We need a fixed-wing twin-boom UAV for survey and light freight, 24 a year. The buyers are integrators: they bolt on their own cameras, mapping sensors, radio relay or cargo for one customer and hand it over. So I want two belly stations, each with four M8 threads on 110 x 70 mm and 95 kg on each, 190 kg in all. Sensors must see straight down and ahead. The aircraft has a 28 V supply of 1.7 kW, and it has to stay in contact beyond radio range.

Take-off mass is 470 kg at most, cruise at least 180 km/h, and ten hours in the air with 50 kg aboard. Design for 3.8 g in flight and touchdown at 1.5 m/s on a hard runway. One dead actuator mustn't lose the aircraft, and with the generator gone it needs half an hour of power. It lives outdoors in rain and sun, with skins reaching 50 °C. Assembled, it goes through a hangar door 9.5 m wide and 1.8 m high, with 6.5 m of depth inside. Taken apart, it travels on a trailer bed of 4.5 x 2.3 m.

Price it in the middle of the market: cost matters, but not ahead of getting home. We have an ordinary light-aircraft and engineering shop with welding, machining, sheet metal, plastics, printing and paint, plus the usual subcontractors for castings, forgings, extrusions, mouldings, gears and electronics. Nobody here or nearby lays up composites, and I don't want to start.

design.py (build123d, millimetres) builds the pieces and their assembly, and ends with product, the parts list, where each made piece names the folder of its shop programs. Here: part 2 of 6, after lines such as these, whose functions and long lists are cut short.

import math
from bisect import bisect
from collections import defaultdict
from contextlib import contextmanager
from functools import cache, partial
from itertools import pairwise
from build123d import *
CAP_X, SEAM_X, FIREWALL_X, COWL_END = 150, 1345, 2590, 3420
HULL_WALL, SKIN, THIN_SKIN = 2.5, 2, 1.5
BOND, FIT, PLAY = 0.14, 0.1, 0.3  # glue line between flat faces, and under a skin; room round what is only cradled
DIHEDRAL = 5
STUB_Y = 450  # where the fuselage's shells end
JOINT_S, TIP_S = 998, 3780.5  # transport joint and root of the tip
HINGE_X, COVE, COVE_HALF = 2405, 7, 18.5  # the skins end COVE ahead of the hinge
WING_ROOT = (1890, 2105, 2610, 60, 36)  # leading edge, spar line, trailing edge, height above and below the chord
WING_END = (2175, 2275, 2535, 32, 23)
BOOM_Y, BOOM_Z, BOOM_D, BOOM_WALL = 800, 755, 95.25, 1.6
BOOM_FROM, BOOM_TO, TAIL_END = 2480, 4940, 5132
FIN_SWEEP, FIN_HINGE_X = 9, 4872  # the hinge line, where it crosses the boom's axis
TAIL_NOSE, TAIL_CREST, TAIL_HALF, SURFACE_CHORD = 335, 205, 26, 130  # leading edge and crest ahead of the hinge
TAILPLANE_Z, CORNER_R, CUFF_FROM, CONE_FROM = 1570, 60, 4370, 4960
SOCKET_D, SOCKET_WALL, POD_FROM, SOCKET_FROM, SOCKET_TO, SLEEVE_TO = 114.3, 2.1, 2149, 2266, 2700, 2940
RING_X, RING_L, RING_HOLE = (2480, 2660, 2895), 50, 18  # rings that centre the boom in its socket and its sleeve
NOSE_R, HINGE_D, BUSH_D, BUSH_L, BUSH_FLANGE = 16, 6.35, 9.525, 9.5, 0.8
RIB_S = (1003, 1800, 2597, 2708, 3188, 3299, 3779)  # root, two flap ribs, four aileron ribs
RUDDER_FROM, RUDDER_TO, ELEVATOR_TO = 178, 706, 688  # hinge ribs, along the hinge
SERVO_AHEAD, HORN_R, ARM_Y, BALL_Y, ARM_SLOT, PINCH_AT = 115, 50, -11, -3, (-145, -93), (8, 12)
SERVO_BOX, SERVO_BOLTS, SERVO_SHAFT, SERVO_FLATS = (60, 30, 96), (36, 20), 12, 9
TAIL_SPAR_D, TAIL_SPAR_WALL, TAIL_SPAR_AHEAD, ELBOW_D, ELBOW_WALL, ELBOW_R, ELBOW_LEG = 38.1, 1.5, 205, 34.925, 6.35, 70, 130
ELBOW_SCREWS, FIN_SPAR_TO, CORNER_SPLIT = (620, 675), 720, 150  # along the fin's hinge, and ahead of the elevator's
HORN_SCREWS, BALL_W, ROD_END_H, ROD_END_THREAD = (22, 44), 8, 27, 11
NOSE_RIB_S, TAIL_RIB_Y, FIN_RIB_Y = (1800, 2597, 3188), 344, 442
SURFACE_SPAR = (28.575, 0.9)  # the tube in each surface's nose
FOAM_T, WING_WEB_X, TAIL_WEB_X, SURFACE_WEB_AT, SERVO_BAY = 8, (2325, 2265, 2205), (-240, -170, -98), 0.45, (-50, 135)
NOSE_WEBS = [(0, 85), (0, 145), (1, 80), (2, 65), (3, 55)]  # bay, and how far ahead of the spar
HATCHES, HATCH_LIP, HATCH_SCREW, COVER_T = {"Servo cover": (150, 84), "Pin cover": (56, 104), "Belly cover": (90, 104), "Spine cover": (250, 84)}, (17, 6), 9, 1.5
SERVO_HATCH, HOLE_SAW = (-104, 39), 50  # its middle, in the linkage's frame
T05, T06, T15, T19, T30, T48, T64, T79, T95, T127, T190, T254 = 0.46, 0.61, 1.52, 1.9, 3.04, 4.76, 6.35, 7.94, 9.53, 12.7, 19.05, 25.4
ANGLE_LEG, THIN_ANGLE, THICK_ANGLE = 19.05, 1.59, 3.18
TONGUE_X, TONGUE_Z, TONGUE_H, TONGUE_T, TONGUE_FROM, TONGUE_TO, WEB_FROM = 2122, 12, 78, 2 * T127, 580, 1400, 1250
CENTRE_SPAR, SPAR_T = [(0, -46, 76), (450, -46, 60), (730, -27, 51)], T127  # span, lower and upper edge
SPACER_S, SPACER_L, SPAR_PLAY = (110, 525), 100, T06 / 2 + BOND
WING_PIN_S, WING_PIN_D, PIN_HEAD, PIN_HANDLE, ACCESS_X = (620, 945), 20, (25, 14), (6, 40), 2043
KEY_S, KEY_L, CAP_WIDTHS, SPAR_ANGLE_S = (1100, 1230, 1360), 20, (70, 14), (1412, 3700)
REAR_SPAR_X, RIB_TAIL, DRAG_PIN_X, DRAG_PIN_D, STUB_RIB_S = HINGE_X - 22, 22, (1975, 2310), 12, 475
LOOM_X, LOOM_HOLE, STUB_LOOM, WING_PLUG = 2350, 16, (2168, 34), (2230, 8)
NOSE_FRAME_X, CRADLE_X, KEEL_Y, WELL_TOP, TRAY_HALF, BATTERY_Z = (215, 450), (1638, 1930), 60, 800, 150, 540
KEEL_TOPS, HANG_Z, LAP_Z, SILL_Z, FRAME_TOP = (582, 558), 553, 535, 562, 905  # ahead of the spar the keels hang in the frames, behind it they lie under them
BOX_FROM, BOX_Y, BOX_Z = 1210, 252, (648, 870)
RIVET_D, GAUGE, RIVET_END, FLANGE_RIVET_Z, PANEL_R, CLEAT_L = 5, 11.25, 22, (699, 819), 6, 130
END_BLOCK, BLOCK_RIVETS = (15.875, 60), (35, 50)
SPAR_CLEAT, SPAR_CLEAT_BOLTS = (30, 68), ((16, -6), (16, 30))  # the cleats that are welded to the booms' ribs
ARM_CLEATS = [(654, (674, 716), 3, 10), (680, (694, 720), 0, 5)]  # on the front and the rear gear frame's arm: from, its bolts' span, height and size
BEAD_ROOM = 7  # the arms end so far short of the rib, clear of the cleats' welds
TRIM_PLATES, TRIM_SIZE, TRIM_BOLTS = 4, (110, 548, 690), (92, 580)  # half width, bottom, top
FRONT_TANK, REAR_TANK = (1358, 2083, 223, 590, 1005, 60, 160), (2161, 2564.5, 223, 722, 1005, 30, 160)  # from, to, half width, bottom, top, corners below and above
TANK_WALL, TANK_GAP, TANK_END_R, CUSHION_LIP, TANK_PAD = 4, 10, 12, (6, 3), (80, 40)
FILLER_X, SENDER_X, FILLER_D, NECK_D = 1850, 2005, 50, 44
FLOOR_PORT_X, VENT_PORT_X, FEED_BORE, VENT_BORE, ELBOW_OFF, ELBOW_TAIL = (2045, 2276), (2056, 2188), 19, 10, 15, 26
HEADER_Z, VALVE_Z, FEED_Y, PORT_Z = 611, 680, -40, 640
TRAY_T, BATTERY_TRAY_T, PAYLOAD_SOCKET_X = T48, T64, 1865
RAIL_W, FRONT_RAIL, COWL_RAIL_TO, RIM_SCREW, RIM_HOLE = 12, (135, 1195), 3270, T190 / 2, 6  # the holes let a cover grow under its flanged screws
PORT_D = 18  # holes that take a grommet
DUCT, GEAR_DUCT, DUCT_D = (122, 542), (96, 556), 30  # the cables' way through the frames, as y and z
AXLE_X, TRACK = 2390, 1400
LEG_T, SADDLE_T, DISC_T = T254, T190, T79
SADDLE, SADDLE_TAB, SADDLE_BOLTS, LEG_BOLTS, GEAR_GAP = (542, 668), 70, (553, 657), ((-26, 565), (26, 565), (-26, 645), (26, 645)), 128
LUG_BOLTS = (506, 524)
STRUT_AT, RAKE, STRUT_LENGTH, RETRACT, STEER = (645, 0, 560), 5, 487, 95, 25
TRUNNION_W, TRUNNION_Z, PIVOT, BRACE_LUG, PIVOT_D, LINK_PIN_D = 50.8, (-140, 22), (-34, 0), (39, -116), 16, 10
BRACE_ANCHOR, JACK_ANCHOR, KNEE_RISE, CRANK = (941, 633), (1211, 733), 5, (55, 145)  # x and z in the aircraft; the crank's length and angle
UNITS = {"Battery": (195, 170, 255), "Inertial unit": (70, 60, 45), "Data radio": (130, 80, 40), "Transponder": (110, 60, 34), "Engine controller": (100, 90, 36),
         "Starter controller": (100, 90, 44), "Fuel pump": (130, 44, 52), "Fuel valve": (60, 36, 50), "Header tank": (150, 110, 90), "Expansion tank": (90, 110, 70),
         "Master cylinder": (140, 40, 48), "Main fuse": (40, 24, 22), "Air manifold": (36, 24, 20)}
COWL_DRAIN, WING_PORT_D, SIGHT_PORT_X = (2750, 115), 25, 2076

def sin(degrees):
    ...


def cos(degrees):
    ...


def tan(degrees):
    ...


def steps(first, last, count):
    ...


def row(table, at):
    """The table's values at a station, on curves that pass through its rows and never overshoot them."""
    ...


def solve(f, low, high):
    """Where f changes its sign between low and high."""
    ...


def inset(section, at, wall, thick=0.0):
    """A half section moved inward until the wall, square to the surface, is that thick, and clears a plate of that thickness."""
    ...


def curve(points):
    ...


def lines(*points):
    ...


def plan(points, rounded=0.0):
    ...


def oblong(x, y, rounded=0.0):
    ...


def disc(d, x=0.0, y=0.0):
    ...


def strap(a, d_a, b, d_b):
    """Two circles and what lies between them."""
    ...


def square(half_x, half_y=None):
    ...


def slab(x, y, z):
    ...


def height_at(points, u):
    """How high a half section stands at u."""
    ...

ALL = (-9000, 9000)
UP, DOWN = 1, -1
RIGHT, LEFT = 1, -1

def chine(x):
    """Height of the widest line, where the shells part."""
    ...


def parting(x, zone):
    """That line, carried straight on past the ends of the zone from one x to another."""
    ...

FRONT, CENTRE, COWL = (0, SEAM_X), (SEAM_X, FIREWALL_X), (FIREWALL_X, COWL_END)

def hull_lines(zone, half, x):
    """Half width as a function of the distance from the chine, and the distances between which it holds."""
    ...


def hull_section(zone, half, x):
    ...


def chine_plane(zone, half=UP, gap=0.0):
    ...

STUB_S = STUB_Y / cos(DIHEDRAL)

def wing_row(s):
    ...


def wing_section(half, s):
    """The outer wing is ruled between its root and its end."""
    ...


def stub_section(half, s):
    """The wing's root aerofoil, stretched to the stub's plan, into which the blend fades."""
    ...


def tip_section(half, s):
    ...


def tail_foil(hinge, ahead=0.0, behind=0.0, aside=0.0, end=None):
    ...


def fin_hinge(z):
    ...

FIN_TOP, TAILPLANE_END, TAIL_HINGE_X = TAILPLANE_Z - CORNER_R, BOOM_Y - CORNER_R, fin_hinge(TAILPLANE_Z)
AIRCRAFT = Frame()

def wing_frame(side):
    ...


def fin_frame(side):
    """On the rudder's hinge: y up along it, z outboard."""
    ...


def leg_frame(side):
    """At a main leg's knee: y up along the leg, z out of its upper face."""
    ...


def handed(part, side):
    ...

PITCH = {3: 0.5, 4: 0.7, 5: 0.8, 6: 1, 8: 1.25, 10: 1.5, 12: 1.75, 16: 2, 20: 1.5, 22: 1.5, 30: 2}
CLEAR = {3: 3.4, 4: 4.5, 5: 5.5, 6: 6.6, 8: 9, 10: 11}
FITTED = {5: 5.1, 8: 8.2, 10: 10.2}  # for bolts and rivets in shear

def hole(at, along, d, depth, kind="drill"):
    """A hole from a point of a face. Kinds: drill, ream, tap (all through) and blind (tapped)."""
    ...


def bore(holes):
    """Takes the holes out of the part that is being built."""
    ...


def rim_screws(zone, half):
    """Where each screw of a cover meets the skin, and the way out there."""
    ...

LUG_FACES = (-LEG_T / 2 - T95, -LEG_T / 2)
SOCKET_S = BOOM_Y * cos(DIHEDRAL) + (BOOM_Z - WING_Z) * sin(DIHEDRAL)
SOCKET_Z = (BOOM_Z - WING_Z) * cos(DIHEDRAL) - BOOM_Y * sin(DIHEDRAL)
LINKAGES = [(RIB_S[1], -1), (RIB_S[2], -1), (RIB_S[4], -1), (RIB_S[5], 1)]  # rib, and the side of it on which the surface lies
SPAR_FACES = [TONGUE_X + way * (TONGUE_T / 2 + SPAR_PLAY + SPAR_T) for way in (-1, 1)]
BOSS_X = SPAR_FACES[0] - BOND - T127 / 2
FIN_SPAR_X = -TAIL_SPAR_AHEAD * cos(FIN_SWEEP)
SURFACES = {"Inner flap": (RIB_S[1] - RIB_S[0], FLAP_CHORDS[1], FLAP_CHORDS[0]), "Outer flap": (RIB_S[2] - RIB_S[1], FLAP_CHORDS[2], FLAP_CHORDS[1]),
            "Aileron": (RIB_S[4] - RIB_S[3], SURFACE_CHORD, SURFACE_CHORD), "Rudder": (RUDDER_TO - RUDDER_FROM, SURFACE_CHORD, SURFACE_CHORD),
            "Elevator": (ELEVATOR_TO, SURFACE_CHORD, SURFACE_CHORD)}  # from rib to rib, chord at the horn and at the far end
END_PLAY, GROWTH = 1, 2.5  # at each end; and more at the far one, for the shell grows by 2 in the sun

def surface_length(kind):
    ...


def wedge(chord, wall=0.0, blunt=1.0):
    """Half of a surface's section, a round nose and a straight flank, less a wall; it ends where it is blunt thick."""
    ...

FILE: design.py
# ---------------------------------------------------------------- fuel tanks
def tank_section(tank, grown=0.0):
    _, _, half, bottom, top, low, high = tank
    face = plan([(-half - grown, bottom - grown), (half + grown, bottom - grown), (half + grown, top + grown), (-half - grown, top + grown)])
    face = face.fillet_2d(low + grown, face.vertices().group_by(Axis.Y)[0])
    return face.fillet_2d(high + grown, face.vertices().group_by(Axis.Y)[-1])


def tank_form(tank, wall=0.0):
    with BuildPart() as form:
        with BuildSketch(Plane.YZ.offset(tank[0] + wall)):
            add(tank_section(tank, -wall))
        extrude(amount=tank[1] - tank[0] - 2 * wall)
        fillet([e for f in form.faces().filter_by(Axis.X) for e in f.edges()], TANK_END_R - wall)
    return form.part


def tank_ports(tank):
    """Where each fitting stands, the way out there, and its bore. Both floors drain into the header tank. The rear tank breathes into the front one's top,
    and that through the filler's cap, so no open line leads below the fuel."""
    k = tank == REAR_TANK
    return [(Vector(FLOOR_PORT_X[k], 0, tank[3]), Vector(0, 0, -1), FEED_BORE), (Vector(VENT_PORT_X[k], 0, tank[4]), Vector(0, 0, 1), VENT_BORE)]


def tank_holes(tank):
    necks = [hole((x, 0, tank[4]), (0, 0, -1), FILLER_D, 2 * TANK_WALL) for x in (FILLER_X, SENDER_X) if tank == FRONT_TANK]
    return necks + [hole(at, -out, d + 5, 2 * TANK_WALL) for at, out, d in tank_ports(tank)]


def make_tank(tank):
    with BuildPart() as shell:
        add(tank_form(tank))
        add(tank_form(tank, TANK_WALL), mode=Mode.SUBTRACT)
        bore(tank_holes(tank))
    return shell.part


def make_cushion(tank, sheet, within):
    """A length of rubber channel on a frame's edge."""
    with BuildPart() as cushion:
        for inside, thick, mode in ((0, sheet + 2 * CUSHION_LIP[1], Mode.ADD), (TANK_GAP - FIT, sheet + FIT, Mode.SUBTRACT)):
            with BuildSketch():
                add(tank_section(tank, TANK_GAP + CUSHION_LIP[0] + inside))
                add(tank_section(tank, inside), mode=Mode.SUBTRACT)
                add(within, mode=Mode.INTERSECT)
            extrude(amount=thick / 2, both=True, mode=mode)
    return cushion.part


def make_cradle_cushion():
    return make_cushion(FRONT_TANK, T30, oblong((95, BOX_Y), (0, BOX_Z[0] - 12)))


def make_bow_cushion():
    return make_cushion(FRONT_TANK, T30, oblong(ALL, (FRAME_TOP + 5, 2000)))


def make_floor_cushion(sheet):
    return make_cushion(REAR_TANK, sheet, oblong((-130, 130), (0, FRAME_TOP)))


def make_tank_pad(thickness):
    return plate(thickness, [oblong(*((-size / 2, size / 2) for size in TANK_PAD), 6)])


# ---------------------------------------------------------------- how plates and round pieces are built
def plate(thickness, shapes, openings=(), within=None, across=()):
    """A flat piece about its middle plane: its shapes, cut back to an outline, less its openings and the holes in its edges."""
    with BuildPart() as piece:
        with BuildSketch():
            for shape in shapes:
                add(shape)
            if within:
                add(within, mode=Mode.INTERSECT)
            for opening in openings:
                add(opening, mode=Mode.SUBTRACT)
        extrude(amount=thickness / 2, both=True)
        bore(across)
    return piece.part


def folded(flat, thickness, bends):
    """A flat on z = 0, bent across its length. Each bend: the x where it begins, its angle (upward) and its inside radius."""
    with BuildPart() as piece:
        place, start = Location(), ALL[0]
        for at, angle, radius in [*bends, (ALL[1], 0, 0)]:
            add(Solid.extrude((flat & oblong((start, at), ALL)).face(), (0, 0, thickness)).moved(place))
            if angle:
                edge, length = (flat & oblong((at - 0.01, at), ALL)).bounding_box(), allowance(angle, radius, thickness)
                axis = Axis((at, 0, thickness + radius), (0, -1, 0)) if angle > 0 else Axis((at, 0, -radius), (0, 1, 0))
                section = plan([(at, edge.min.Y, 0), (at, edge.max.Y, 0), (at, edge.max.Y, thickness), (at, edge.min.Y, thickness)])
                add(Solid.revolve(section, abs(angle), axis).moved(place))
                place, start = place * Pos(axis.position) * Rot(0, -angle, 0) * Pos(-axis.position - Vector(length, 0, 0)), at + length
    return piece.part


def allowance(angle, radius, thickness):
    return math.radians(abs(angle)) * (radius + thickness / 2)


def turned(outside, inside=(), across=()):
    """A round piece from its outer and inner lines, each as diameter and z, from the lower end to the upper."""
    inside = inside or [(0, outside[0][1]), (0, outside[-1][1])]
    with BuildPart() as piece:
        with BuildSketch(Plane.XZ):
            add(plan([(d / 2, z) for d, z in [*outside, *inside[::-1]]]))
        revolve(axis=Axis.Z)
        bore(across)
    return piece.part


def barrel(d, first, last, edge=0.5):
    """A diameter with its edges broken; a negative edge for a bore."""
    return [(d - 2 * edge, first), (d, first + abs(edge)), (d, last - abs(edge)), (d - 2 * edge, last)]


def straight(d, first, last):
    return [(d, first), (d, last)]


def thread_end(d, tip, shoulder):
    """A thread from its tip up to the relief under a shoulder."""
    core = d - 1.5 * PITCH[d]
    return [(core, tip), (d, tip + 0.75 * PITCH[d]), (d, shoulder - 2 * PITCH[d]), (core, shoulder - 2 * PITCH[d]), (core, shoulder)]


def make_tube(d, wall, length, across=()):
    with BuildPart() as tube:
        with BuildSketch():
            Circle(d / 2)
            if wall:
                Circle(d / 2 - wall, mode=Mode.SUBTRACT)
        extrude(amount=length)
        bore(across)
    return tube.part


def make_angle(wall, length, across=()):
    """Its heel runs along z, its legs along x and y."""
    with BuildPart() as angle:
        with BuildSketch():
            Rectangle(ANGLE_LEG, wall, align=Align.MIN)
            Rectangle(wall, ANGLE_LEG, align=Align.MIN)
        extrude(amount=length)
        bore(across)
    return angle.part


def inner_face(section, at, wall, thick, half, level=0.0):
    """The room inside half a skin at a station, for a plate that is bonded there."""
    points = [Vector(u, level + half * v) for u, v in inset(section, at, wall + FIT, thick)]
    closed = Face(Wire([curve(points), *lines(points[-1], (points[-1].X + 1, level - half * 30), (points[0].X - 1, level - half * 30), points[0])]))
    return max((closed & oblong(ALL, (level, level + half * 900))).faces(), key=lambda face: face.area)


def foil_room(section, s, thick, wall=SKIN):
    return [inner_face(partial(section, half), s, wall, thick, half) for half in (UP, DOWN)]


def room_at(section, x, s, thick=0.0):
    """Lower and upper limit inside a wing's skins, for a plate that stands across the chord."""
    return [half * min(height_at(inset(partial(section, half), s, SKIN + FIT), at) for at in (x - thick / 2, x + thick / 2)) for half in (DOWN, UP)]


def lightening(section, s, xs, share=0.6):
    return [disc(round(share * (high - low)), x, (low + high) / 2) for x in xs for low, high in [room_at(section, x, s)]]


# ---------------------------------------------------------------- wing structure
ROOT_FACE = RIB_S[0] + T30 / 2
SPAR_FROM, SPAR_TO = ROOT_FACE + BOND, RIB_S[-1] - T30 / 2 - BOND
WEB_X = TONGUE_X + TONGUE_T / 2 + BOND
SWEEP = math.degrees(math.atan2(WING_END[1] - WING_ROOT[1], TIP_S - JOINT_S))
WEB_KNEE = TONGUE_TO + 10
HINGE_HOLE, DRAG_PIN_SEAT = HINGE_D + 0.15, DRAG_PIN_D - 0.03


def web_x(s):
    return WEB_X + T19 / 2 + max(s - WEB_KNEE, 0) * tan(SWEEP)


def cap_width(s):
    return CAP_WIDTHS[0] + (CAP_WIDTHS[1] - CAP_WIDTHS[0]) * (s - SPAR_FROM) / (SPAR_TO - SPAR_FROM)


@cache
def cap_face(half, s):
    """Height of a cap's inner face."""
    first, last = (room_at(wing_section, wing_row(at)[1], at, cap_width(at))[half == UP] - half * T64 for at in (SPAR_FROM, SPAR_TO))
    return first + (last - first) * (s - SPAR_FROM) / (SPAR_TO - SPAR_FROM)


def make_spar_cap():
    outline = [(wing_row(s)[1] + way * cap_width(s) / 2, s) for s, way in ((SPAR_FROM, -1), (SPAR_FROM, 1), (SPAR_TO - 0.3, 1), (SPAR_TO - 0.3, -1))]
    half = TONGUE_T / 2 + BOND
    return plate(T64, [plan(outline)], [oblong((TONGUE_X - half, TONGUE_X + half), (s - KEY_L / 2 - PLAY, s + KEY_L / 2 + PLAY)) for s in KEY_S])


def between_caps(first, last):
    return plan([(s, cap_face(half, s) - half * BOND) for s, half in ((first, DOWN), (last, DOWN), (last, UP), (first, UP))])


def make_spar_tongue():
    """One of its two leaves. The inner pin lies in a slot, so the pitch of the holes is free."""
    low, high = TONGUE_Z - TONGUE_H / 2, TONGUE_Z + TONGUE_H / 2
    root = plan([(TONGUE_FROM, low + 8), (TONGUE_FROM + 24, low), (ROOT_FACE, low), (ROOT_FACE, high), (TONGUE_FROM + 24, high), (TONGUE_FROM, high - 8)])
    keys = [oblong((s - KEY_L / 2, s + KEY_L / 2), (cap_face(DOWN, s) - T64 + 0.5, cap_face(UP, s) + T64 - 0.5)) for s in KEY_S]
    pins = [strap((WING_PIN_S[0] - 0.8, TONGUE_Z), WING_PIN_D + FIT, (WING_PIN_S[0] + 0.8, TONGUE_Z), WING_PIN_D + FIT), disc(WING_PIN_D, WING_PIN_S[1], TONGUE_Z)]
    return plate(TONGUE_T / 2, [root, between_caps(ROOT_FACE - 2, TONGUE_TO), *keys], [*pins, strap((1120, TONGUE_Z), 20, (1350, TONGUE_Z), 40)])


WEB_BEND = [(WEB_KNEE, SWEEP, 8)]


def web_flat(side):
    with BuildSketch() as flat:
        add(handed(between_caps(WEB_FROM, WEB_KNEE + (SPAR_TO - WEB_KNEE) / cos(SWEEP)), side))
        add(handed(plan([(s, cap_face(half, s) - half * BOND) for s, half in ((0, DOWN), (4000, DOWN), (4000, UP), (0, UP))]), side), mode=Mode.INTERSECT)
    return flat.sketch.face()


def make_spar_web(side):
    return folded(web_flat(side), T19, WEB_BEND)


def spar_angle_ends(half):
    """The heel of the angle that joins a cap to the web. The spar's shear flow, 58 N/mm at most, is 3 MPa in the glue on its legs."""
    return [Vector(web_x(s) - T19 / 2 - BOND, s, cap_face(half, s) - half * BOND) for s in SPAR_ANGLE_S]


SPAR_ANGLE_L = round((SPAR_ANGLE_S[1] - SPAR_ANGLE_S[0]) / cos(SWEEP))


def servo_pattern(hinge):
    x = hinge - SERVO_AHEAD
    return [disc(16, x, 0), *[disc(CLEAR[4], x + u, v) for u, v in square(SERVO_BOLTS[0] / 2, SERVO_BOLTS[1] / 2)]]


def hinge_rib(thickness, room, hinge, first, openings):
    """An aerofoil up to the rear spar, and a tail through that spar to the hinge rod."""
    shoulder = hinge - (HINGE_X - REAR_SPAR_X) - T19 / 2 - BOND
    body = [(face & oblong((first, shoulder), ALL)).face() for face in room]
    return plate(thickness, [*body, strap((shoulder - RIB_TAIL, 0), RIB_TAIL, (hinge, 0), RIB_TAIL)], [disc(HINGE_HOLE, hinge, 0), *openings])


def cap_notches(s):
    x, half_width = wing_row(s)[1], cap_width(s) / 2 + PLAY
    return [oblong((x - half_width, x + half_width), (cap_face(half, s) - half * FIT, half * 90)) for half in (UP, DOWN)]


def make_wing_rib(s):
    x, driven = web_x(s), s in [at for at, _ in LINKAGES]
    holes = lightening(wing_section, s, range(round(x) + 50, 2245 if driven else 2325, 55))
    return hinge_rib(T30, foil_room(wing_section, s, T30), HINGE_X, x + T19 / 2 + 0.2, [*cap_notches(s), disc(PORT_D, LOOM_X, 0), *holes, *(servo_pattern(HINGE_X) if driven else [])])


def make_nose_rib(s):
    x, wall = web_x(s) - T19 / 2 - 0.12, THIN_ANGLE + 2 * BOND
    legs = [oblong((x - wide, x + 5), (cap_face(half, s) - half * deep, cap_face(half, s))) for half in (UP, DOWN) for wide, deep in ((ANGLE_LEG + PLAY, wall), (wall, ANGLE_LEG + PLAY))]
    holes = lightening(wing_section, s, range(round(x) - 48, round(wing_row(s)[0]) + 40, -52))
    return plate(T30, foil_room(wing_section, s, T30), [*cap_notches(s), *legs, *holes], oblong((0, x), ALL))


def tongue_window(width):
    return oblong((TONGUE_X - width / 2 - BOND, TONGUE_X + width / 2 + BOND), (TONGUE_Z - TONGUE_H / 2 - BOND, TONGUE_Z + TONGUE_H / 2 + BOND))


def make_root_rib():
    s = ROOT_FACE - T64 / 2
    openings = [tongue_window(TONGUE_T), *[disc(DRAG_PIN_SEAT, x, 0) for x in DRAG_PIN_X], disc(20, *WING_PLUG), *lightening(wing_section, s, (1935, 2030, 2178))]
    return hinge_rib(T64, foil_room(wing_section, s, T64), HINGE_X, 0, openings)


def make_end_rib():
    return hinge_rib(T30, foil_room(wing_section, RIB_S[-1], T30), HINGE_X, 0, [disc(LOOM_HOLE, LOOM_X, 0), *lightening(wing_section, RIB_S[-1], (2228, 2314))])


TIP_RIB_S = BOND + T64 / 2


def make_tip_rib():
    holes = [disc(LOOM_HOLE, LOOM_X, 0), disc(28, 2232, 3), disc(28, 2310, 4), disc(16, 2385, 0), disc(12, 2430, 0)]
    return plate(T64, foil_room(tip_section, TIP_RIB_S, T64, THIN_SKIN), holes, oblong((0, 2505), ALL))


def rear_spar(outline, ribs):
    return plate(T19, [outline], [oblong((s - T30 / 2 - BOND, s + T30 / 2 + BOND), (-RIB_TAIL / 2 - BOND, RIB_TAIL / 2 + BOND)) for s in ribs])


def make_rear_spar():
    ends = [(s, room_at(wing_section, REAR_SPAR_X, s, T19)[k]) for s, k in ((SPAR_FROM, 0), (SPAR_TO, 0), (SPAR_TO, 1), (SPAR_FROM, 1))]
    return rear_spar(plan(ends), RIB_S[1:-1])


def wing_webs():
    """Both ends of each foam web, as x and span: from rib to rib, or until it meets the spar. The short bays need none."""
    def bays(ribs, gap):
        return [(a + T30 / 2 + gap, b - T30 / 2 - gap) for a, b in pairwise(ribs)]

    last = {x: solve(lambda s: wing_row(s)[1] + cap_width(s) / 2 + FOAM_T - x, JOINT_S, 9000) for x in WING_WEB_X}
    behind = [[(x, a), (x, min(b, last[x]))] for x in WING_WEB_X for a, b in bays(RIB_S, BOND) if a + 150 < min(b, last[x])]
    noses = bays((RIB_S[0], *NOSE_RIB_S, RIB_S[-1]), BOND + FOAM_T / 2 * tan(SWEEP))
    return behind + [[(wing_row(s)[1] - ahead, s) for s in noses[bay]] for bay, ahead in NOSE_WEBS]


WING_WEBS, LOOM_SWING = wing_webs(), [(WING_PLUG[0], 1100), (LOOM_X, 1500)]


def make_wing_web(number):
    """It bridges the servos, and has a slot where the loom crosses it."""
    (x, s), (x_end, s_end) = ends = WING_WEBS[number - 1]
    low, high = ([Vector(t * math.dist(*ends), room_at(wing_section, x + t * (x_end - x), s + t * (s_end - s), FOAM_T)[k]) for t in steps(0, 1, 5)] for k in (0, 1))
    openings = []
    if x > WING_PLUG[0] and x == x_end:
        crossing = row(LOOM_SWING, x)[0] - s
        openings = [oblong((crossing - 55, crossing + 55), (-6, 14), 9), *[oblong([rib + way * at - s for at in SERVO_BAY], (-99, SERVO_BOX[1] / 2 + 2)) for rib, way in LINKAGES]]
    return plate(FOAM_T, [Face(Wire([curve(low), *lines(low[-1], high[-1]), curve(high[::-1]), *lines(high[0], low[0])]))], openings)


FIXED_EDGE_L = RIB_S[3] - RIB_S[2] - T30 - 2 * BOND


def make_fixed_edge(length):
    """The trailing edge between two surfaces: x from the hinge, z along the span."""
    first, tongue = REAR_SPAR_X + T19 / 2 + BOND - HINGE_X, COVE_HALF - SKIN - 0.6
    upper = [(first, tongue), (-COVE + BOND, tongue), (-COVE + BOND, COVE_HALF), (SURFACE_CHORD, 1)]
    with BuildPart() as edge:
        with BuildSketch():
            add(plan(upper + [(x, -y) for x, y in upper[::-1]]))
            add(plan([(first + 2, -tongue + 2), (6, -tongue + 2), (SURFACE_CHORD - 20, -1.5), (SURFACE_CHORD - 20, 1.5), (6, tongue - 2), (first + 2, tongue - 2)]), mode=Mode.SUBTRACT)
        extrude(amount=length / 2, both=True)
    return edge.part


WING_ROD_L, RUDDER_ROD_L, ELEVATOR_ROD_L = TIP_S - JOINT_S - 0.5, RUDDER_TO - RUDDER_FROM + 8, 2 * ELEVATOR_TO + 8
PULLER_HOLE, ROD_CHAMFER = [hole((0, 0, 0), (0, 0, 1), 4, 10, "blind")], 0.8  # with the wing off, a screw in its end draws the rod out


def make_hinge_rod(length, across=()):
    return turned(barrel(HINGE_D, 0, length, ROD_CHAMFER), across=across)


PIN_GRIP = SPAR_FACES[1] - BOSS_X + T127 / 2


def wing_pin_lines():
    """A tapered tip that draws the holes into line; under its head, a groove for the locking screw."""
    d, groove = WING_PIN_D - 0.05, -T127 / 2
    return [(d - 4, -PIN_GRIP - 5), (d, -PIN_GRIP), (d, groove - 3.2), (d - 6, groove - 3.2), (d - 6, groove + 3.2), (d, groove + 3.2), (d, 0), *barrel(PIN_HEAD[0], 0, PIN_HEAD[1])[1:]], ()


WING_PIN_HOLES = [hole((PIN_HEAD[0] / 2, 0, PIN_HEAD[1] / 2), (-1, 0, 0), PIN_HANDLE[0] - 0.03, PIN_HEAD[0] + 1, "ream")]  # for the handle by which it is twisted and drawn
BOSS_HOLES = [hole((0, -20, 0), (0, 1, 0), 6, 12, "tap")]


def make_pin_boss():
    return plate(T127, [oblong((-20, 20), (-20, 20), 8)], [disc(WING_PIN_D)], across=BOSS_HOLES)


# ---------------------------------------------------------------- centre section
STUB_END = JOINT_S - 0.5 - T64
BOOM_RIB_S = [SOCKET_S + way * (SOCKET_D / 2 + T48 / 2 + 0.05) for way in (-1, 1)]
GEAR_FRAME_T = (T79, T48)
GEAR_FRAME_X = [AXLE_X + way * (GEAR_GAP + sheet) / 2 for way, sheet in zip((-1, 1), GEAR_FRAME_T)]
GEAR_FRAME_FACES = [x - sheet / 2 for x, sheet in zip(GEAR_FRAME_X, GEAR_FRAME_T)]
RIB_FACES = [s + way * T48 / 2 for s, way in zip(BOOM_RIB_S, (-1, 1))]
POD_LOOM_X = 2238


def in_front_view(s, z, side=RIGHT):
    point = wing_frame(side).point(0, s, z)
    return point.Y, point.Z


def make_centre_spar():
    stations = [*CENTRE_SPAR, (STUB_END - BOND, *CENTRE_SPAR[-1][1:])]
    right = [in_front_view(s if s else z * tan(DIHEDRAL), z) for s, z in [*((s, low) for s, low, _ in stations), *((s, high) for s, _, high in stations[::-1])]]
    openings = [disc(d, *in_front_view(s, TONGUE_Z, side)) for side in (RIGHT, LEFT) for s, d in [*((s, WING_PIN_D) for s in WING_PIN_S), (190, 50), (305, 48), (395, 44)]]
    taps = [*[disc(8, *in_front_view(face + way * u, z, side)) for side in (RIGHT, LEFT) for face, way in zip(RIB_FACES, (-1, 1)) for u, z in SPAR_CLEAT_BOLTS],
            *[disc(5, side * (BOX_Y - GAUGE), FLANGE_RIVET_Z[0]) for side in (RIGHT, LEFT)]]
    return plate(SPAR_T, [plan(right + [(-y, z) for y, z in right[-2:0:-1]])], [*openings, *taps])


def make_spar_spacer(thickness=TONGUE_T / 2):
    """Two are cut from the same plate as the tongue's leaves, so the shim between them is the tongue's play, however thick the plate was rolled."""
    return plate(thickness, [oblong((-SPACER_L / 2, SPACER_L / 2), (-TONGUE_H / 2, TONGUE_H / 2), 6)], [oblong((-30, 30), (-18, 18), 12)])


def make_stub_end_rib():
    s = STUB_END + T64 / 2
    openings = [tongue_window(TONGUE_T + 2 * SPAR_PLAY), *[disc(DRAG_PIN_D + 0.2, x, 0) for x in DRAG_PIN_X], disc(30, *WING_PLUG), *lightening(stub_section, s, (1935, 2030, 2178, 2370, 2420))]
    return plate(T64, foil_room(stub_section, s, T64), openings, oblong((0, 2560), ALL))


def make_stub_nose_rib():
    return plate(T30, foil_room(stub_section, STUB_RIB_S, T30), lightening(stub_section, STUB_RIB_S, range(2030, 1700, -95)), oblong((1680, SPAR_FACES[0] - BOND), ALL))


def make_stub_root_rib():
    """It closes the stub's box, which takes the boom's pitching moment to the spar and the gear frame."""
    holes = [disc(PORT_D, *STUB_LOOM), disc(PORT_D, POD_LOOM_X, SOCKET_Z), disc(36, 2280, 14)]
    return plate(T48, foil_room(stub_section, STUB_RIB_S, T48), holes, oblong((SPAR_FACES[1] + BOND, GEAR_FRAME_FACES[0] - BOND), ALL))


def make_boom_rib(s):
    openings = [tongue_window(SPAR_FACES[1] - SPAR_FACES[0]), disc(PORT_D, *STUB_LOOM), disc(LOOM_HOLE, POD_LOOM_X, SOCKET_Z), *lightening(stub_section, s, (1925, 1985, 2050))]
    return plate(T48, foil_room(stub_section, s, T48), openings, oblong((0, 2475), ALL))


def stub_web(x, first, last, thick, place=lambda s, z: (s, z)):
    """A plate's outline between the stub's skins."""
    low, high = ([Vector(*place(s, room_at(stub_section, x, s, thick)[k])) for s in steps(first, last, 9)] for k in (0, 1))
    return Face(Wire([curve(low), *lines(low[-1], high[-1]), curve(high[::-1]), *lines(high[0], low[0])]))


def make_spar_cleat():
    return plate(T79, [oblong((0, SPAR_CLEAT[0]), (TONGUE_Z - SPAR_CLEAT[1] / 2, TONGUE_Z + SPAR_CLEAT[1] / 2))], [disc(8.2, *bolt) for bolt in SPAR_CLEAT_BOLTS])


def make_arm_cleat(rear):
    """The front one takes 6 kN of the boom's pitching moment: 9.5 kN on a bolt, 18 MPa in its welds."""
    first, bolts, z, d = ARM_CLEATS[rear]
    return plate(GEAR_FRAME_T[rear], [stub_web(GEAR_FRAME_X[rear], first, RIB_FACES[0], GEAR_FRAME_T[rear])], [disc(FITTED[d], s, z) for s in bolts])


def make_stub_spar():
    return plate(T30, [stub_web(LOOM_X, BOOM_RIB_S[1] + T48 / 2 + BOND, STUB_END - BOND, T30)])


def boom_bolt_holes(d, start):
    """Across a tube that lies along z from the aircraft's x = start."""
    return [hole((way * d / 2, 0, x + RING_HOLE - start), (-way, 0, 0), 8.2, 6) for x in RING_X[:2] for way in (1, -1)]


def make_boom_socket():
    return make_tube(SOCKET_D, SOCKET_WALL, SOCKET_TO - SOCKET_FROM, boom_bolt_holes(SOCKET_D, SOCKET_FROM))


def make_pod_nose():
    """It points to -z; the tail's cable enters from +x."""
    r, length = SOCKET_D / 2, SOCKET_FROM - POD_FROM
    bore_r = r - SOCKET_WALL - BOND
    with BuildPart() as pod:
        with BuildSketch(Plane.XZ):
            Ellipse(r - 0.1, length)
            Rectangle(2 * r, 2 * length, align=(Align.CENTER, Align.MIN), mode=Mode.SUBTRACT)
            Rectangle(2 * bore_r, 14, align=(Align.CENTER, Align.MIN))
            Ellipse(bore_r - 1.5, length - 3, mode=Mode.SUBTRACT)
            Rectangle(2 * bore_r - 3, 14, align=(Align.CENTER, Align.MIN), mode=Mode.SUBTRACT)
            split(bisect_by=Plane.YZ)
        revolve(axis=Axis.Z)
        bore([hole((r, 0, POD_LOOM_X - SOCKET_FROM), (-1, 0, 0), LOOM_HOLE, 12)])
    return pod.part


# ---------------------------------------------------------------- control surfaces and their linkages
ARM_T = T79
ARM_FACE = ARM_Y + ARM_T / 2
SHAFT_SHOULDER = -ARM_FACE
ROD_L = SERVO_AHEAD - 2 * (ROD_END_H - ROD_END_THREAD) - 1.5


def make_surface_rib(chord):
    a, b, c, d = (Vector(*p) for p in wedge(chord, THIN_SKIN + BOND, 2))
    flip = lambda p: Vector(p.X, -p.Y)
    outline = Face(Wire([Edge.make_three_point_arc(flip(c), a, c), *lines(c, d, flip(d), flip(c))]))
    return plate(T64, [outline], [disc(BUSH_D), *[disc(4, x, 0) for x in HORN_SCREWS]])


def surface_spar_length(kind):
    return surface_length(kind) - 2 * (T64 + BOND) - GROWTH


def make_surface_spar(kind):
    """It is bonded at the horn's end only, so that the shell is free to grow along it."""
    return make_tube(*SURFACE_SPAR, surface_spar_length(kind))


def surface_web_x(kind):
    return round(SURFACE_WEB_AT * min(SURFACES[kind][1:]))


def make_surface_web(kind):
    x, first, last = surface_web_x(kind) + FOAM_T / 2, T64 + BOND, surface_length(kind) - T64 - BOND
    near, far = (c[1] + (d[1] - c[1]) * (x - c[0]) / (d[0] - c[0]) for chord in SURFACES[kind][1:] for _, _, c, d in [wedge(chord, THIN_SKIN + FIT)])
    return plate(FOAM_T, [plan([(first, -near), (last, -far), (last, far), (first, near)])])


def make_horn():
    neck = plan([(8, -8), (36, -6), (6, -HORN_R - 4), (-6, -HORN_R + 4), (12, -23)])
    return plate(T48, [strap((0, 0), 28, (HORN_SCREWS[1] + 3, 0), 17), neck, disc(15, 0, -HORN_R)], [disc(BUSH_D), disc(FITTED[5], 0, -HORN_R), *[disc(CLEAR[4], x, 0) for x in HORN_SCREWS]])


def shaft_hole(play=0.15):
    return (disc(SERVO_SHAFT + play) & oblong((-(SERVO_FLATS + play) / 2, (SERVO_FLATS + play) / 2), ALL)).face()


ARM_HOLES = [hole((*PINCH_AT, 0), (-1, 0, 0), CLEAR[4], PINCH_AT[0]), hole((-0.5, PINCH_AT[1], 0), (-1, 0, 0), 4, PINCH_AT[0], "tap")]


def make_servo_arm():
    """A screw across its slit pinches it on the shaft's flats."""
    lugs = oblong((-PINCH_AT[0], PINCH_AT[0]), (0, PINCH_AT[1] + 4.5), 1)
    return plate(ARM_T, [strap((0, 0), 22, (0, -HORN_R), 13), lugs], [shaft_hole(), oblong((-1, 1), (0, 30)), disc(FITTED[5], 0, -HORN_R)], across=ARM_HOLES)


def make_pushrod():
    return make_tube(5, 0, ROD_L)


def make_cover(name, port=False):
    """The port in the outer pins' covers drains the joint, and shows that the pin is home."""
    (length, width), arm = HATCHES[name], ARM_Y - SERVO_HATCH[1]
    slot = [oblong((arm - ARM_T / 2 - 1.5, arm + ARM_T / 2 + 1.5), [x - SERVO_HATCH[0] for x in ARM_SLOT], 3)] if name == "Servo cover" else []
    outline = oblong(*((-half, half) for half in (length / 2 + HATCH_LIP[0], width / 2 + HATCH_LIP[1])), 14)
    return plate(COVER_T, [outline], [*slot, *[disc(WING_PORT_D, 0, SIGHT_PORT_X - ACCESS_X)] * port, *[disc(5, way * (length / 2 + HATCH_SCREW), 0) for way in (1, -1)]])


def make_servo_case():
    """It stands on z = 0 with its shaft toward -z and its socket toward +x."""
    with BuildPart() as case:
        Box(*SERVO_BOX, align=(Align.CENTER, Align.CENTER, Align.MIN))
        fillet(case.edges().filter_by(Axis.Z), 4)
        Cylinder(7.9, 2, align=(Align.CENTER, Align.CENTER, Align.MAX))
        with BuildSketch(Plane.YZ.offset(SERVO_BOX[0] / 2)):
            with Locations((0, SERVO_BOX[2] - 16)):
                Circle(6)
        extrude(amount=8)
        bore([hole((0, 0, -2), (0, 0, 1), SERVO_SHAFT + 0.06, 16), *[hole((x, y, 0), (0, 0, 1), 4, 8) for x, y in square(SERVO_BOLTS[0] / 2, SERVO_BOLTS[1] / 2)]])
    return case.part


def make_servo_output():
    with BuildPart() as shaft:
        with BuildSketch(Plane.XY.offset(-SHAFT_SHOULDER)):
            Circle(SERVO_SHAFT / 2)
        extrude(amount=SHAFT_SHOULDER + 13.95)
        with BuildSketch(Plane.XY.offset(-SHAFT_SHOULDER)):
            add(shaft_hole(0))
        extrude(amount=-ARM_T + 0.2)
        bore([hole((0, 0, -SHAFT_SHOULDER - ARM_T), (0, 0, 1), 6, 12)])
    return shaft.part


def make_rod_end():
    """The ball's centre is the origin, its bore runs along y, the shank points to -z."""
    with BuildPart() as body:
        Cylinder(8, 6, rotation=(90, 0, 0))
        with BuildSketch(Plane.XY.offset(-ROD_END_H)):
            RegularPolygon(4.5, 6, major_radius=False)
        extrude(amount=4)
        with Locations((0, 0, -ROD_END_H)):
            Cylinder(4.5, 15, align=(Align.CENTER, Align.CENTER, Align.MIN))
        with Locations((0, 0, -ROD_END_H + 15)):
            Cone(4.5, 2.9, 5.5, align=(Align.CENTER, Align.CENTER, Align.MIN))
        Sphere(5.59, mode=Mode.SUBTRACT)
        bore([hole((0, 0, -ROD_END_H), (0, 0, 1), 5, ROD_END_THREAD)])
    return body.part


def make_rod_end_ball():
    with BuildPart() as ball:
        Sphere(5.555)
        Box(12, BALL_W, 12, mode=Mode.INTERSECT)
        Cylinder(2.51, BALL_W, rotation=(90, 0, 0), mode=Mode.SUBTRACT)
    return ball.part


# ---------------------------------------------------------------- booms and tail
SOCKET_BORE, BOOM_LOOM_X = SOCKET_D - 2 * SOCKET_WALL, 4800
FIN_SPAR_FROM = -73.5  # along the fin's hinge; it stands on the boom's floor
SPAR_HOLE = TAIL_SPAR_D + 0.4
TAIL_SPAR_HALF = BOOM_Y - ELBOW_R - 3
FIN_SPAR_AXIS = fin_frame(RIGHT).within((FIN_SPAR_X, 0, 0))


def boom_holes():
    """The boom lies along z, with its top toward +x."""
    y = solve(lambda y: FIN_SPAR_AXIS.point(0, y).Z - BOOM_Z - BOOM_D / 2 - 3, -90, 90)
    mouth = FIN_SPAR_AXIS.point(0, y) - Vector(BOOM_FROM, 0, BOOM_Z)
    spar = hole((mouth.Z, 0, mouth.X), (-cos(FIN_SWEEP), 0, -sin(FIN_SWEEP)), SPAR_HOLE, 16)
    return [*boom_bolt_holes(BOOM_D, BOOM_FROM), spar, hole((BOOM_D / 2, 0, BOOM_LOOM_X - BOOM_FROM), (-1, 0, 0), LOOM_HOLE, 8)]

def make_boom():
    return make_tube(BOOM_D, BOOM_WALL, BOOM_TO - BOOM_FROM, boom_holes())


def boom_ring_lines():
    """A set is turned to suit the measured bore of its socket."""
    return barrel(SOCKET_BORE - 0.25, 0, RING_L, 1), barrel(BOOM_D + 0.25, 0, RING_L, -0.5)


BOOM_RING_HOLES = [hole((way * SOCKET_BORE / 2, 0, RING_HOLE), (-way, 0, 0), 8.2, 12) for way in (1, -1)]


def make_boom_sleeve():
    return make_tube(SOCKET_D, SOCKET_WALL, SLEEVE_TO - SOCKET_TO - 1)


BOOM_PLUG_Y = 27


def make_boom_plug():
    return plate(T64, [disc(BOOM_D - 2 * BOOM_WALL - 2 * FIT)], [disc(20, 0, BOOM_PLUG_Y), disc(34, 0, -14)])


def make_spar_foot():
    """It lies in the boom and holds the foot of the fin's spar, which crosses the boom's axis at the origin."""
    with BuildPart() as foot:
        with BuildSketch(Plane.YZ.offset(-32)):
            Circle(BOOM_D / 2 - BOOM_WALL - FIT)
            add(oblong(ALL, (-100, -14)), mode=Mode.INTERSECT)
        extrude(amount=56)
        bore([hole((0, 0, 0), (-sin(FIN_SWEEP), 0, -cos(FIN_SWEEP)), TAIL_SPAR_D + 2 * FIT, 60)])
    return foot.part


def fin_spar_holes():
    return [hole((TAIL_SPAR_D / 2, 0, y - FIN_SPAR_FROM), (-1, 0, 0), CLEAR[6], 6) for y in ELBOW_SCREWS]


def make_fin_spar():
    return make_tube(TAIL_SPAR_D, TAIL_SPAR_WALL, FIN_SPAR_TO - FIN_SPAR_FROM, fin_spar_holes())


ELBOW_CORNER = solve(lambda y: FIN_SPAR_AXIS.point(0, y).Z - TAILPLANE_Z, 600, 900)


def elbow_holes():
    return [hole((ELBOW_D / 2, 0, y - ELBOW_CORNER), (-1, 0, 0), 6, ELBOW_WALL + 2, "tap") for y in ELBOW_SCREWS]


def make_elbow():
    """Its legs run down -z and along +x from the origin."""
    with BuildPart() as elbow:
        with BuildLine(Plane.XZ):
            FilletPolyline((0, -ELBOW_R - ELBOW_LEG), (0, 0), (ELBOW_R + ELBOW_LEG, 0), radius=ELBOW_R)
        with BuildSketch(Plane.XY.offset(-ELBOW_R - ELBOW_LEG)):
            Circle(ELBOW_D / 2)
            Circle(ELBOW_D / 2 - ELBOW_WALL, mode=Mode.SUBTRACT)
        sweep()
        bore(elbow_holes())
    return elbow.part


def tail_section(squeeze, half, at):
    """A tail aerofoil about its hinge; square to a swept hinge it is shorter."""
    return [(x * squeeze, z) for x, z in tail_foil(0)]


def make_tail_rib(sweep_angle):
    section = partial(tail_section, cos(sweep_angle))
    openings = [disc(SPAR_HOLE, -TAIL_SPAR_AHEAD * cos(sweep_angle), 0), disc(PORT_D, LOOM_X - HINGE_X, 0), disc(26, -162, 0), disc(26, -250, 0), disc(18, -286, 0), *servo_pattern(0)]
    return hinge_rib(T30, foil_room(section, 0, T30), 0, -TAIL_NOSE + 12, openings)


def tail_rear_spar(first, last, ribs):
    return rear_spar(oblong((first, last), room_at(partial(tail_section, 1), REAR_SPAR_X - HINGE_X, 0, T19)), ribs)


def make_fin_rear_spar():
    return tail_rear_spar(RUDDER_FROM - 30, RUDDER_TO + 12, (RUDDER_FROM, RUDDER_TO))


def make_tailplane_rear_spar():
    return tail_rear_spar(-ELEVATOR_TO - 12, ELEVATOR_TO + 12, (-ELEVATOR_TO, 0, ELEVATOR_TO))


def make_tail_former(sweep_angle):
    section = partial(tail_section, cos(sweep_angle))
    openings = [disc(SPAR_HOLE, -TAIL_SPAR_AHEAD * cos(sweep_angle), 0), disc(LOOM_HOLE + 4, LOOM_X - HINGE_X, 0), *[disc(d, x, 0) for x, d in ((-286, 18), (-250, 26), (-162, 26), (-125, 26), (-90, 24))]]
    return plate(T19, foil_room(section, 0, T19), openings, oblong((-TAIL_NOSE + 12, REAR_SPAR_X - HINGE_X - T19 / 2 - BOND), ALL))


def make_tail_web(number, sweep_angle=0):
    """A foam web from a former to a rib. The fourth is the third again, cut short of the servo."""
    bay = (FIN_RIB_Y - RUDDER_FROM if sweep_angle else TAIL_RIB_Y) - (T19 + T30) / 2 - 2 * BOND
    room = room_at(partial(tail_section, cos(sweep_angle)), TAIL_WEB_X[min(number, 3) - 1] * cos(sweep_angle), 0, FOAM_T)
    return plate(FOAM_T, [oblong((0, bay - SERVO_BAY[1] * (number == 4)), room)])


def corner_form(wall, past):
    """The turn from a fin's top into the tailplane, or the room in it."""
    half = [(x, z) for x, z in inset(partial(tail_section, 1, UP), 0, wall)[2 if wall else 1:] if z > 0.6 or x < 0]
    rings = []
    for turn in steps(-past, 90 + past, 9):
        z = FIN_TOP + CORNER_R * sin(turn)
        outer, inner = ([Vector(fin_hinge(z) + x, TAILPLANE_END + (CORNER_R + way * v) * cos(turn), FIN_TOP + (CORNER_R + way * v) * sin(turn)) for x, v in half] for way in (1, -1))
        rings.append(Wire([curve(outer[::-1] + inner[0 if wall else 1:]), *lines(inner[-1], outer[-1])]))
    return Solid.make_loft(rings)


@cache
def corner(rear):
    with BuildPart() as piece:
        add(corner_form(0, 1))
        add(corner_form(SKIN, 3), mode=Mode.SUBTRACT)
        split_x = TAIL_HINGE_X - CORNER_SPLIT
        add(slab((split_x + BOND, 9000) if rear else (0, split_x), (TAILPLANE_END + BOND, 9000), (FIN_TOP + BOND, 9000)), mode=Mode.INTERSECT)
        if rear:
            bore([hole((TAIL_HINGE_X, BOOM_Y, TAILPLANE_Z), (0, -1, 0), 8, 30)])  # the elevators' hinge rod is driven out through it
    return piece.part


def make_tail_corner(rear, side):
    return handed(corner(rear), side)


TAIL_EDGE_L = TAILPLANE_END - ELEVATOR_TO - T30 / 2 - BOND


# ---------------------------------------------------------------- fuselage structure. Frames are drawn as y and z
MAIN_FRAME_X, SPAR_FRAME_X = SPAR_FACES[0] - BOND - T30 / 2, SPAR_FACES[1] + BOND + T30 / 2
FIREWALL_FACE = FIREWALL_X - BOND
REAR_FRAME_X = FIREWALL_FACE - T05 - BOND - T48 / 2
KEEL_MID, BLADE_LEAD_Z, VENT_Z = KEEL_Y + T30 / 2, 1029, FRONT_TANK[4] + ELBOW_OFF
FRAMES = [(SEAM_X, T64), *[(x, T30) for x in (*CRADLE_X, MAIN_FRAME_X, SPAR_FRAME_X)], *zip(GEAR_FRAME_X, GEAR_FRAME_T), (REAR_FRAME_X, T48)]
BAYS = [(a + front / 2 + BOND, b - rear / 2 - BOND) for (a, front), (b, rear) in pairwise(FRAMES) if a != MAIN_FRAME_X]
BOX_TO, BOX_MID, PANEL_Y, GAUGE_Y, GAUGE_Z = BAYS[-1][1], sum(BOX_Z) / 2, BOX_Y + BOND + T19, BOX_Y - GAUGE, (BOX_Z[0] + GAUGE, BOX_Z[1] - GAUGE)
DECK_X, DECK_Z = (BOX_FROM, SEAM_X - T64 / 2 - BOND), (BOX_Z[0] - BOND - T30 / 2, BOX_Z[1] + BOND + T30 / 2)
DECK_RIVET_X, CLEAT_Y, WALL_CLEAT_Z = (BOX_FROM + RIVET_END, BOX_FROM + CLEAT_L - RIVET_END), KEEL_Y + T30 + BOND, BOX_MID - CLEAT_L / 2
WALL_RIVET_Z, DECK_PORT_X, SEAM_PORT_Z = (WALL_CLEAT_Z + RIVET_END, WALL_CLEAT_Z + CLEAT_L - RIVET_END), 1276, 566
TRAY_X = (NOSE_FRAME_X[1] - T30 / 2, BOX_FROM - BOND)
TRAY_TOP, BATTERY_TOP = WELL_TOP + BOND + TRAY_T, BATTERY_Z + BATTERY_TRAY_T / 2
FOOT_BOLTS = [(side * GAUGE_Y, z) for side in (RIGHT, LEFT) for z in GAUGE_Z]
STRUT = AIRCRAFT.pitched(RAKE, STRUT_AT)
GEAR_PINS = [(STRUT.point(PIVOT[0], 0, PIVOT[1]).X, STRUT.point(PIVOT[0], 0, PIVOT[1]).Z), BRACE_ANCHOR, JACK_ANCHOR]


def hull_room(x, thick, halves=(UP, DOWN), wall=HULL_WALL):
    zone = FRONT if x < SEAM_X - 10 else CENTRE
    return [inner_face(partial(hull_section, zone, half), x, wall, thick, half, parting(x, zone)) for half in halves]


def unit_feet(name):
    length, width, _ = UNITS[name]
    return square(length / 2 - 20, width / 2 + 8) if name == "Battery" else [(way * (length / 2 + 6), 0) for way in (1, -1)]


def both_sides(d, y, z):
    return [disc(d, side * y, z) for side in (RIGHT, LEFT)]


def box_holes():
    """A frame's windows for the longerons, and its holes for the side panels' flanges."""
    windows = [oblong((side * (BOX_Y + BOND), side * (BOX_Y - ANGLE_LEG - BOND)), (z - way * BOND, z + way * (ANGLE_LEG + BOND))) for side in (RIGHT, LEFT) for z, way in zip(BOX_Z, (1, -1))]
    return [*windows, *flange_holes()]


def flange_holes():
    return [spot for z in FLANGE_RIVET_Z for spot in both_sides(FITTED[RIVET_D], GAUGE_Y, z)]


def keel_laps(levels):
    return [oblong((side * (KEEL_Y - BOND), side * (KEEL_Y + T30 + BOND)), levels) for side in (RIGHT, LEFT)]


def keel_hangers():
    """The keels are passed through the window, and let down into the slots."""
    return [oblong((-90, 90), (SILL_Z, 638), 12), *keel_laps((HANG_Z, SILL_Z + 1)), *both_sides(DUCT_D, *DUCT)]


def tank_room(tank):
    return [tank_section(tank, TANK_GAP), oblong((-tank[2] - TANK_GAP, tank[2] + TANK_GAP), (tank[4] - tank[6], 1100))]


def under_rail(x):
    return chine(x - T30 / 2) - T95 - 2 * BOND


def battery_tray_slot():
    return oblong((-40 - BOND, 40 + BOND), (BATTERY_TOP - BATTERY_TRAY_T - BOND, BATTERY_TOP + BOND))


def make_nose_frame():
    x = NOSE_FRAME_X[0]
    return plate(T30, hull_room(x, T30, [DOWN]), [battery_tray_slot(), *both_sides(FITTED[8], *TRIM_BOLTS)], oblong(ALL, (0, under_rail(x))))


def make_trim_weight():
    return plate(T95, [oblong((-TRIM_SIZE[0], TRIM_SIZE[0]), TRIM_SIZE[1:], 20)], both_sides(CLEAR[8] + 1, *TRIM_BOLTS))


def make_well_frame():
    x = NOSE_FRAME_X[1]
    low = (hull_room(x, T30, [DOWN])[0] & oblong(ALL, (0, under_rail(x)))).face()
    openings = [battery_tray_slot(), *[disc(70, side * 145, 585) for side in (RIGHT, LEFT)], *[oblong((side * 85, side * 130), (655, 775), 18) for side in (RIGHT, LEFT)]]
    return plate(T30, [low, oblong((-TRAY_HALF, TRAY_HALF), (600, WELL_TOP))], openings)


def make_seam_frame():
    """Its middle closes the wheel well."""
    windows = [oblong((-170, 170), (890, 990), 48), *[oblong((side * 92, side * 215), (680, 850), 30) for side in (RIGHT, LEFT)], *both_sides(DUCT_D, *DUCT), *both_sides(76, 135, 618)]
    holes = [disc(PORT_D, 0, BLADE_LEAD_Z), disc(PORT_D, 0, SEAM_PORT_Z), *[spot for z in WALL_RIVET_Z for spot in both_sides(FITTED[RIVET_D], CLEAT_Y + GAUGE, z)]]
    return plate(T64, hull_room(SEAM_X, T64 + 4, wall=HULL_WALL + FIT), [*windows, *holes, *box_holes()], oblong((-274, 274), ALL))


def make_cradle(x):
    bolts = [disc(CLEAR[5], p.Y, p.Z) for side in (RIGHT, LEFT) for s in LUG_BOLTS for p in [leg_frame(side).point(0, s, sum(LUG_FACES) / 2)] if x == CRADLE_X[1]]
    openings = [*tank_room(FRONT_TANK), *keel_hangers(), *box_holes(), *both_sides(100 if x == CRADLE_X[0] else 124, 342, 745), *bolts]
    return plate(T30, hull_room(x, T30), openings, oblong((-STUB_Y + 20, STUB_Y - 20), (0, FRAME_TOP)))


BOW_X = [CRADLE_X[0] - T30 - BOND, CRADLE_X[1] + T30 + BOND, GEAR_FRAME_FACES[0] - BOND - T30 / 2]


def make_tank_bow(x):
    lead = [disc(10, 0, BLADE_LEAD_Z)] if x < MAIN_FRAME_X else []
    return plate(T30, hull_room(x, T30, [UP]), [tank_section(FRONT_TANK, TANK_GAP), *lead], oblong((-300, 300), (BOX_Z[1] + 3, 2000)))


def make_main_frame():
    openings = [oblong((-205, 205), (800, 985), 90), disc(24, 0, VENT_Z), *keel_hangers(), *box_holes(), *both_sides(64, 165, 612), *both_sides(44, 315, 822)]
    return plate(T30, hull_room(MAIN_FRAME_X, T30), openings, oblong((-STUB_Y + 20, STUB_Y - 20), ALL))


def make_spar_frame():
    openings = [oblong((-215, 215), (800, 1100), 60), *keel_hangers(), *box_holes(), *both_sides(64, 165, 612)]
    return plate(T30, hull_room(SPAR_FRAME_X, T30), openings, oblong((-274, 274), (0, FRAME_TOP - 20)))


def saddle_slot(side):
    middle, low, high = sum(SADDLE) / 2, LEG_T / 2 - BOND, LEG_T / 2 + SADDLE_T + BOND
    corners = [leg_frame(side).point(0, middle + way * (SADDLE_TAB / 2 + BOND), z) for way, z in ((-1, low), (1, low), (1, high), (-1, high))]
    return plan([(p.Y, p.Z) for p in corners])


def make_gear_frame(rear):
    """It carries the legs' saddles, and reaches out to the booms as the rear spar."""
    x, sheet, (_, cleat_bolts, cleat_z, d) = GEAR_FRAME_X[rear], GEAR_FRAME_T[rear], ARM_CLEATS[rear]
    body = [(face & oblong((-STUB_Y + 8, STUB_Y - 8), (0, FRAME_TOP - 20 * rear))).face() for face in hull_room(x, sheet)]
    arms, necks, bolts = [], [], []
    for side in (RIGHT, LEFT):
        arms.append(stub_web(x, STUB_S + 4, RIB_FACES[0] - BEAD_ROOM, sheet, partial(in_front_view, side=side)))
        necks.append(plan([in_front_view(s, z, side) for s, z in zip((420, STUB_S + 6, STUB_S + 6, 420), (lambda a, b: (a + 1, a + 1, b - 1, b - 1))(*room_at(stub_section, x, STUB_S + 6, sheet)))]))
        bolts += [disc(FITTED[d], *in_front_view(s, cleat_z, side)) for s in cleat_bolts]
        bolts += [disc(FITTED[10], p.Y, p.Z) for s in SADDLE_BOLTS for p in [leg_frame(side).point(0, s, (LEG_T + SADDLE_T) / 2)]]
    feet = [disc(4, u, VALVE_Z) for u, _ in unit_feet("Fuel valve")] if rear else [disc(4, 0, HEADER_Z + u) for u, _ in unit_feet("Header tank")]
    openings = [*tank_room(REAR_TANK), oblong((-92, 92), (584, 652), 30), *both_sides(DUCT_D, *GEAR_DUCT), *keel_laps((0, LAP_Z)), saddle_slot(RIGHT), saddle_slot(LEFT), *box_holes()]
    return plate(sheet, [*body, *arms, *necks], [*openings, *bolts, *feet])


def panel_rivets(bay):
    first, last = BAYS[bay]
    return [first + RIVET_END, *([last - at for at in BLOCK_RIVETS] if last == BOX_TO else [last - RIVET_END])]


def angle_hole(in_x_leg, z):
    return hole((GAUGE, 0, z), (0, 1, 0), FITTED[RIVET_D], THICK_ANGLE + 1) if in_x_leg else hole((0, GAUGE, z), (1, 0, 0), FITTED[RIVET_D], THICK_ANGLE + 1)


def longeron_holes(upright_x):
    """The side panels are riveted to its upright leg, a deck to the other."""
    return [*[angle_hole(upright_x, x - BOX_FROM) for bay in range(len(BAYS)) for x in panel_rivets(bay)], *[angle_hole(not upright_x, x - BOX_FROM) for x in DECK_RIVET_X]]


def make_longeron(upright_x):
    return make_angle(THICK_ANGLE, BOX_TO - BOX_FROM, longeron_holes(upright_x))


CLEAT_HOLES = [angle_hole(leg, z) for leg in (True, False) for z in (RIVET_END, CLEAT_L - RIVET_END)]
END_BLOCK_HOLES = [hole((0, 0, 0), (0, 0, 1), 10, 20, "blind"), *[hole((END_BLOCK[0] / 2, 0, z), (-1, 0, 0), FITTED[RIVET_D], END_BLOCK[0] + 1) for z in BLOCK_RIVETS]]


def make_end_block():
    """It is riveted into a longeron's end, and takes one bolt of the engine mount."""
    with BuildPart() as block:
        Box(END_BLOCK[0], END_BLOCK[0], END_BLOCK[1], align=(Align.CENTER, Align.CENTER, Align.MIN))
        bore(END_BLOCK_HOLES)
    return block.part


def panel_lines(bay):
    """Half of the flat, from its middle to the flange that lies on a frame."""
    web, high = (BAYS[bay][1] - BAYS[bay][0]) / 2 - PANEL_R - T19, (BOX_Z[1] - BOX_Z[0]) / 2
    end = web + allowance(90, PANEL_R, T19) + ANGLE_LEG + BOND - PANEL_R
    edge = [(0, high), (web - 2, high), (web - 2, high - ANGLE_LEG - 2), (end, high - ANGLE_LEG - 2)]
    flat = plan(edge + [(x, -y) for x, y in edge[::-1]])
    return (flat - disc(110)).face() if web > 130 else flat, [(web, 90, PANEL_R)]


def panel_holes(bay):
    first, last = BAYS[bay]
    return [*[hole((x - (first + last) / 2, z - BOX_MID, 0), (0, 0, 1), FITTED[RIVET_D], T19 + 1) for x in panel_rivets(bay) for z in GAUGE_Z],
            *[hole((way * (last - first) / 2, z - BOX_MID, PANEL_Y - GAUGE_Y), (-way, 0, 0), FITTED[RIVET_D], T19 + 1) for way in (1, -1) for z in FLANGE_RIVET_Z]]


def make_side_panel(bay):
    flat, bends = panel_lines(bay)
    with BuildPart() as panel:
        add(folded(flat, T19, bends))
        mirror(about=Plane.YZ)
        bore(panel_holes(bay))
    return panel.part


def make_deck(lower):
    """The two decks take the nose's moment from the well's walls to the longerons."""
    rivets = [disc(FITTED[RIVET_D], x, side * y) for x in DECK_RIVET_X for y in (CLEAT_Y + GAUGE, GAUGE_Y) for side in (RIGHT, LEFT)]
    return plate(T30, [oblong(DECK_X, (-BOX_Y, BOX_Y), 3)], [*rivets, *([disc(PORT_D, DECK_PORT_X, 0)] if lower else [])])


def make_well_bulkhead():
    return plate(T30, [oblong((-KEEL_Y + BOND, KEEL_Y - BOND), (WELL_TOP, BOX_Z[1]))])


def rail_line(zone, x, levels):
    """A rail's outer edge at x, if it reaches to these levels over the chine: its distance along the chine, and its half width."""
    slope = (chine(zone[1]) - chine(zone[0])) / (zone[1] - zone[0])

    def wide(at):
        return min(hull_lines(zone, UP if level > 0 else DOWN, at - level * slope)[0](abs(level) * math.hypot(1, slope)) for level in levels)

    return Vector((x - zone[0]) * math.hypot(1, slope), wide(x) - HULL_WALL * math.hypot(1, (wide(x + 1) - wide(x - 1)) / 2) - BOND)


def rail(zone, first, last, levels, side=RIGHT):
    outer = [rail_line(zone, first + (last - first) * t ** 1.3, levels) for t in steps(0, 1, 24)]
    outer, inner = ([Vector(p.X, side * (p.Y - depth)) for p in outer] for depth in (0, RAIL_W))
    return Face(Wire([curve(outer), *lines(outer[-1], inner[-1]), curve(inner[::-1]), *lines(inner[0], outer[0])]))


def rail_holes(zone):
    middle = chine_plane(zone).offset(RIM_SCREW)
    screws = [(at, out) for at, out in rim_screws(zone, UP) if zone == FRONT or at.Y > 0]
    return [hole(middle.to_local_coords(at - out * HULL_WALL), middle.to_local_coords(middle.origin - out), 4, RAIL_W + 4, "tap") for at, out in screws]


def nose_rail(levels):
    nose = rail_line(FRONT, FRONT_RAIL[0], levels)
    return [*[rail(FRONT, *FRONT_RAIL, levels, side) for side in (RIGHT, LEFT)], oblong((nose.X, nose.X + RAIL_W), (-nose.Y, nose.Y))]


def make_front_sill():
    """It is bonded into the front shell's rim, and carries the rail."""
    return plate(T95, nose_rail([-T95 - BOND]))


def make_front_rail():
    return plate(T190, nose_rail([T190]), across=rail_holes(FRONT))


COWL_TAB = (PANEL_Y + BOND, PANEL_Y + BOND + RAIL_W)
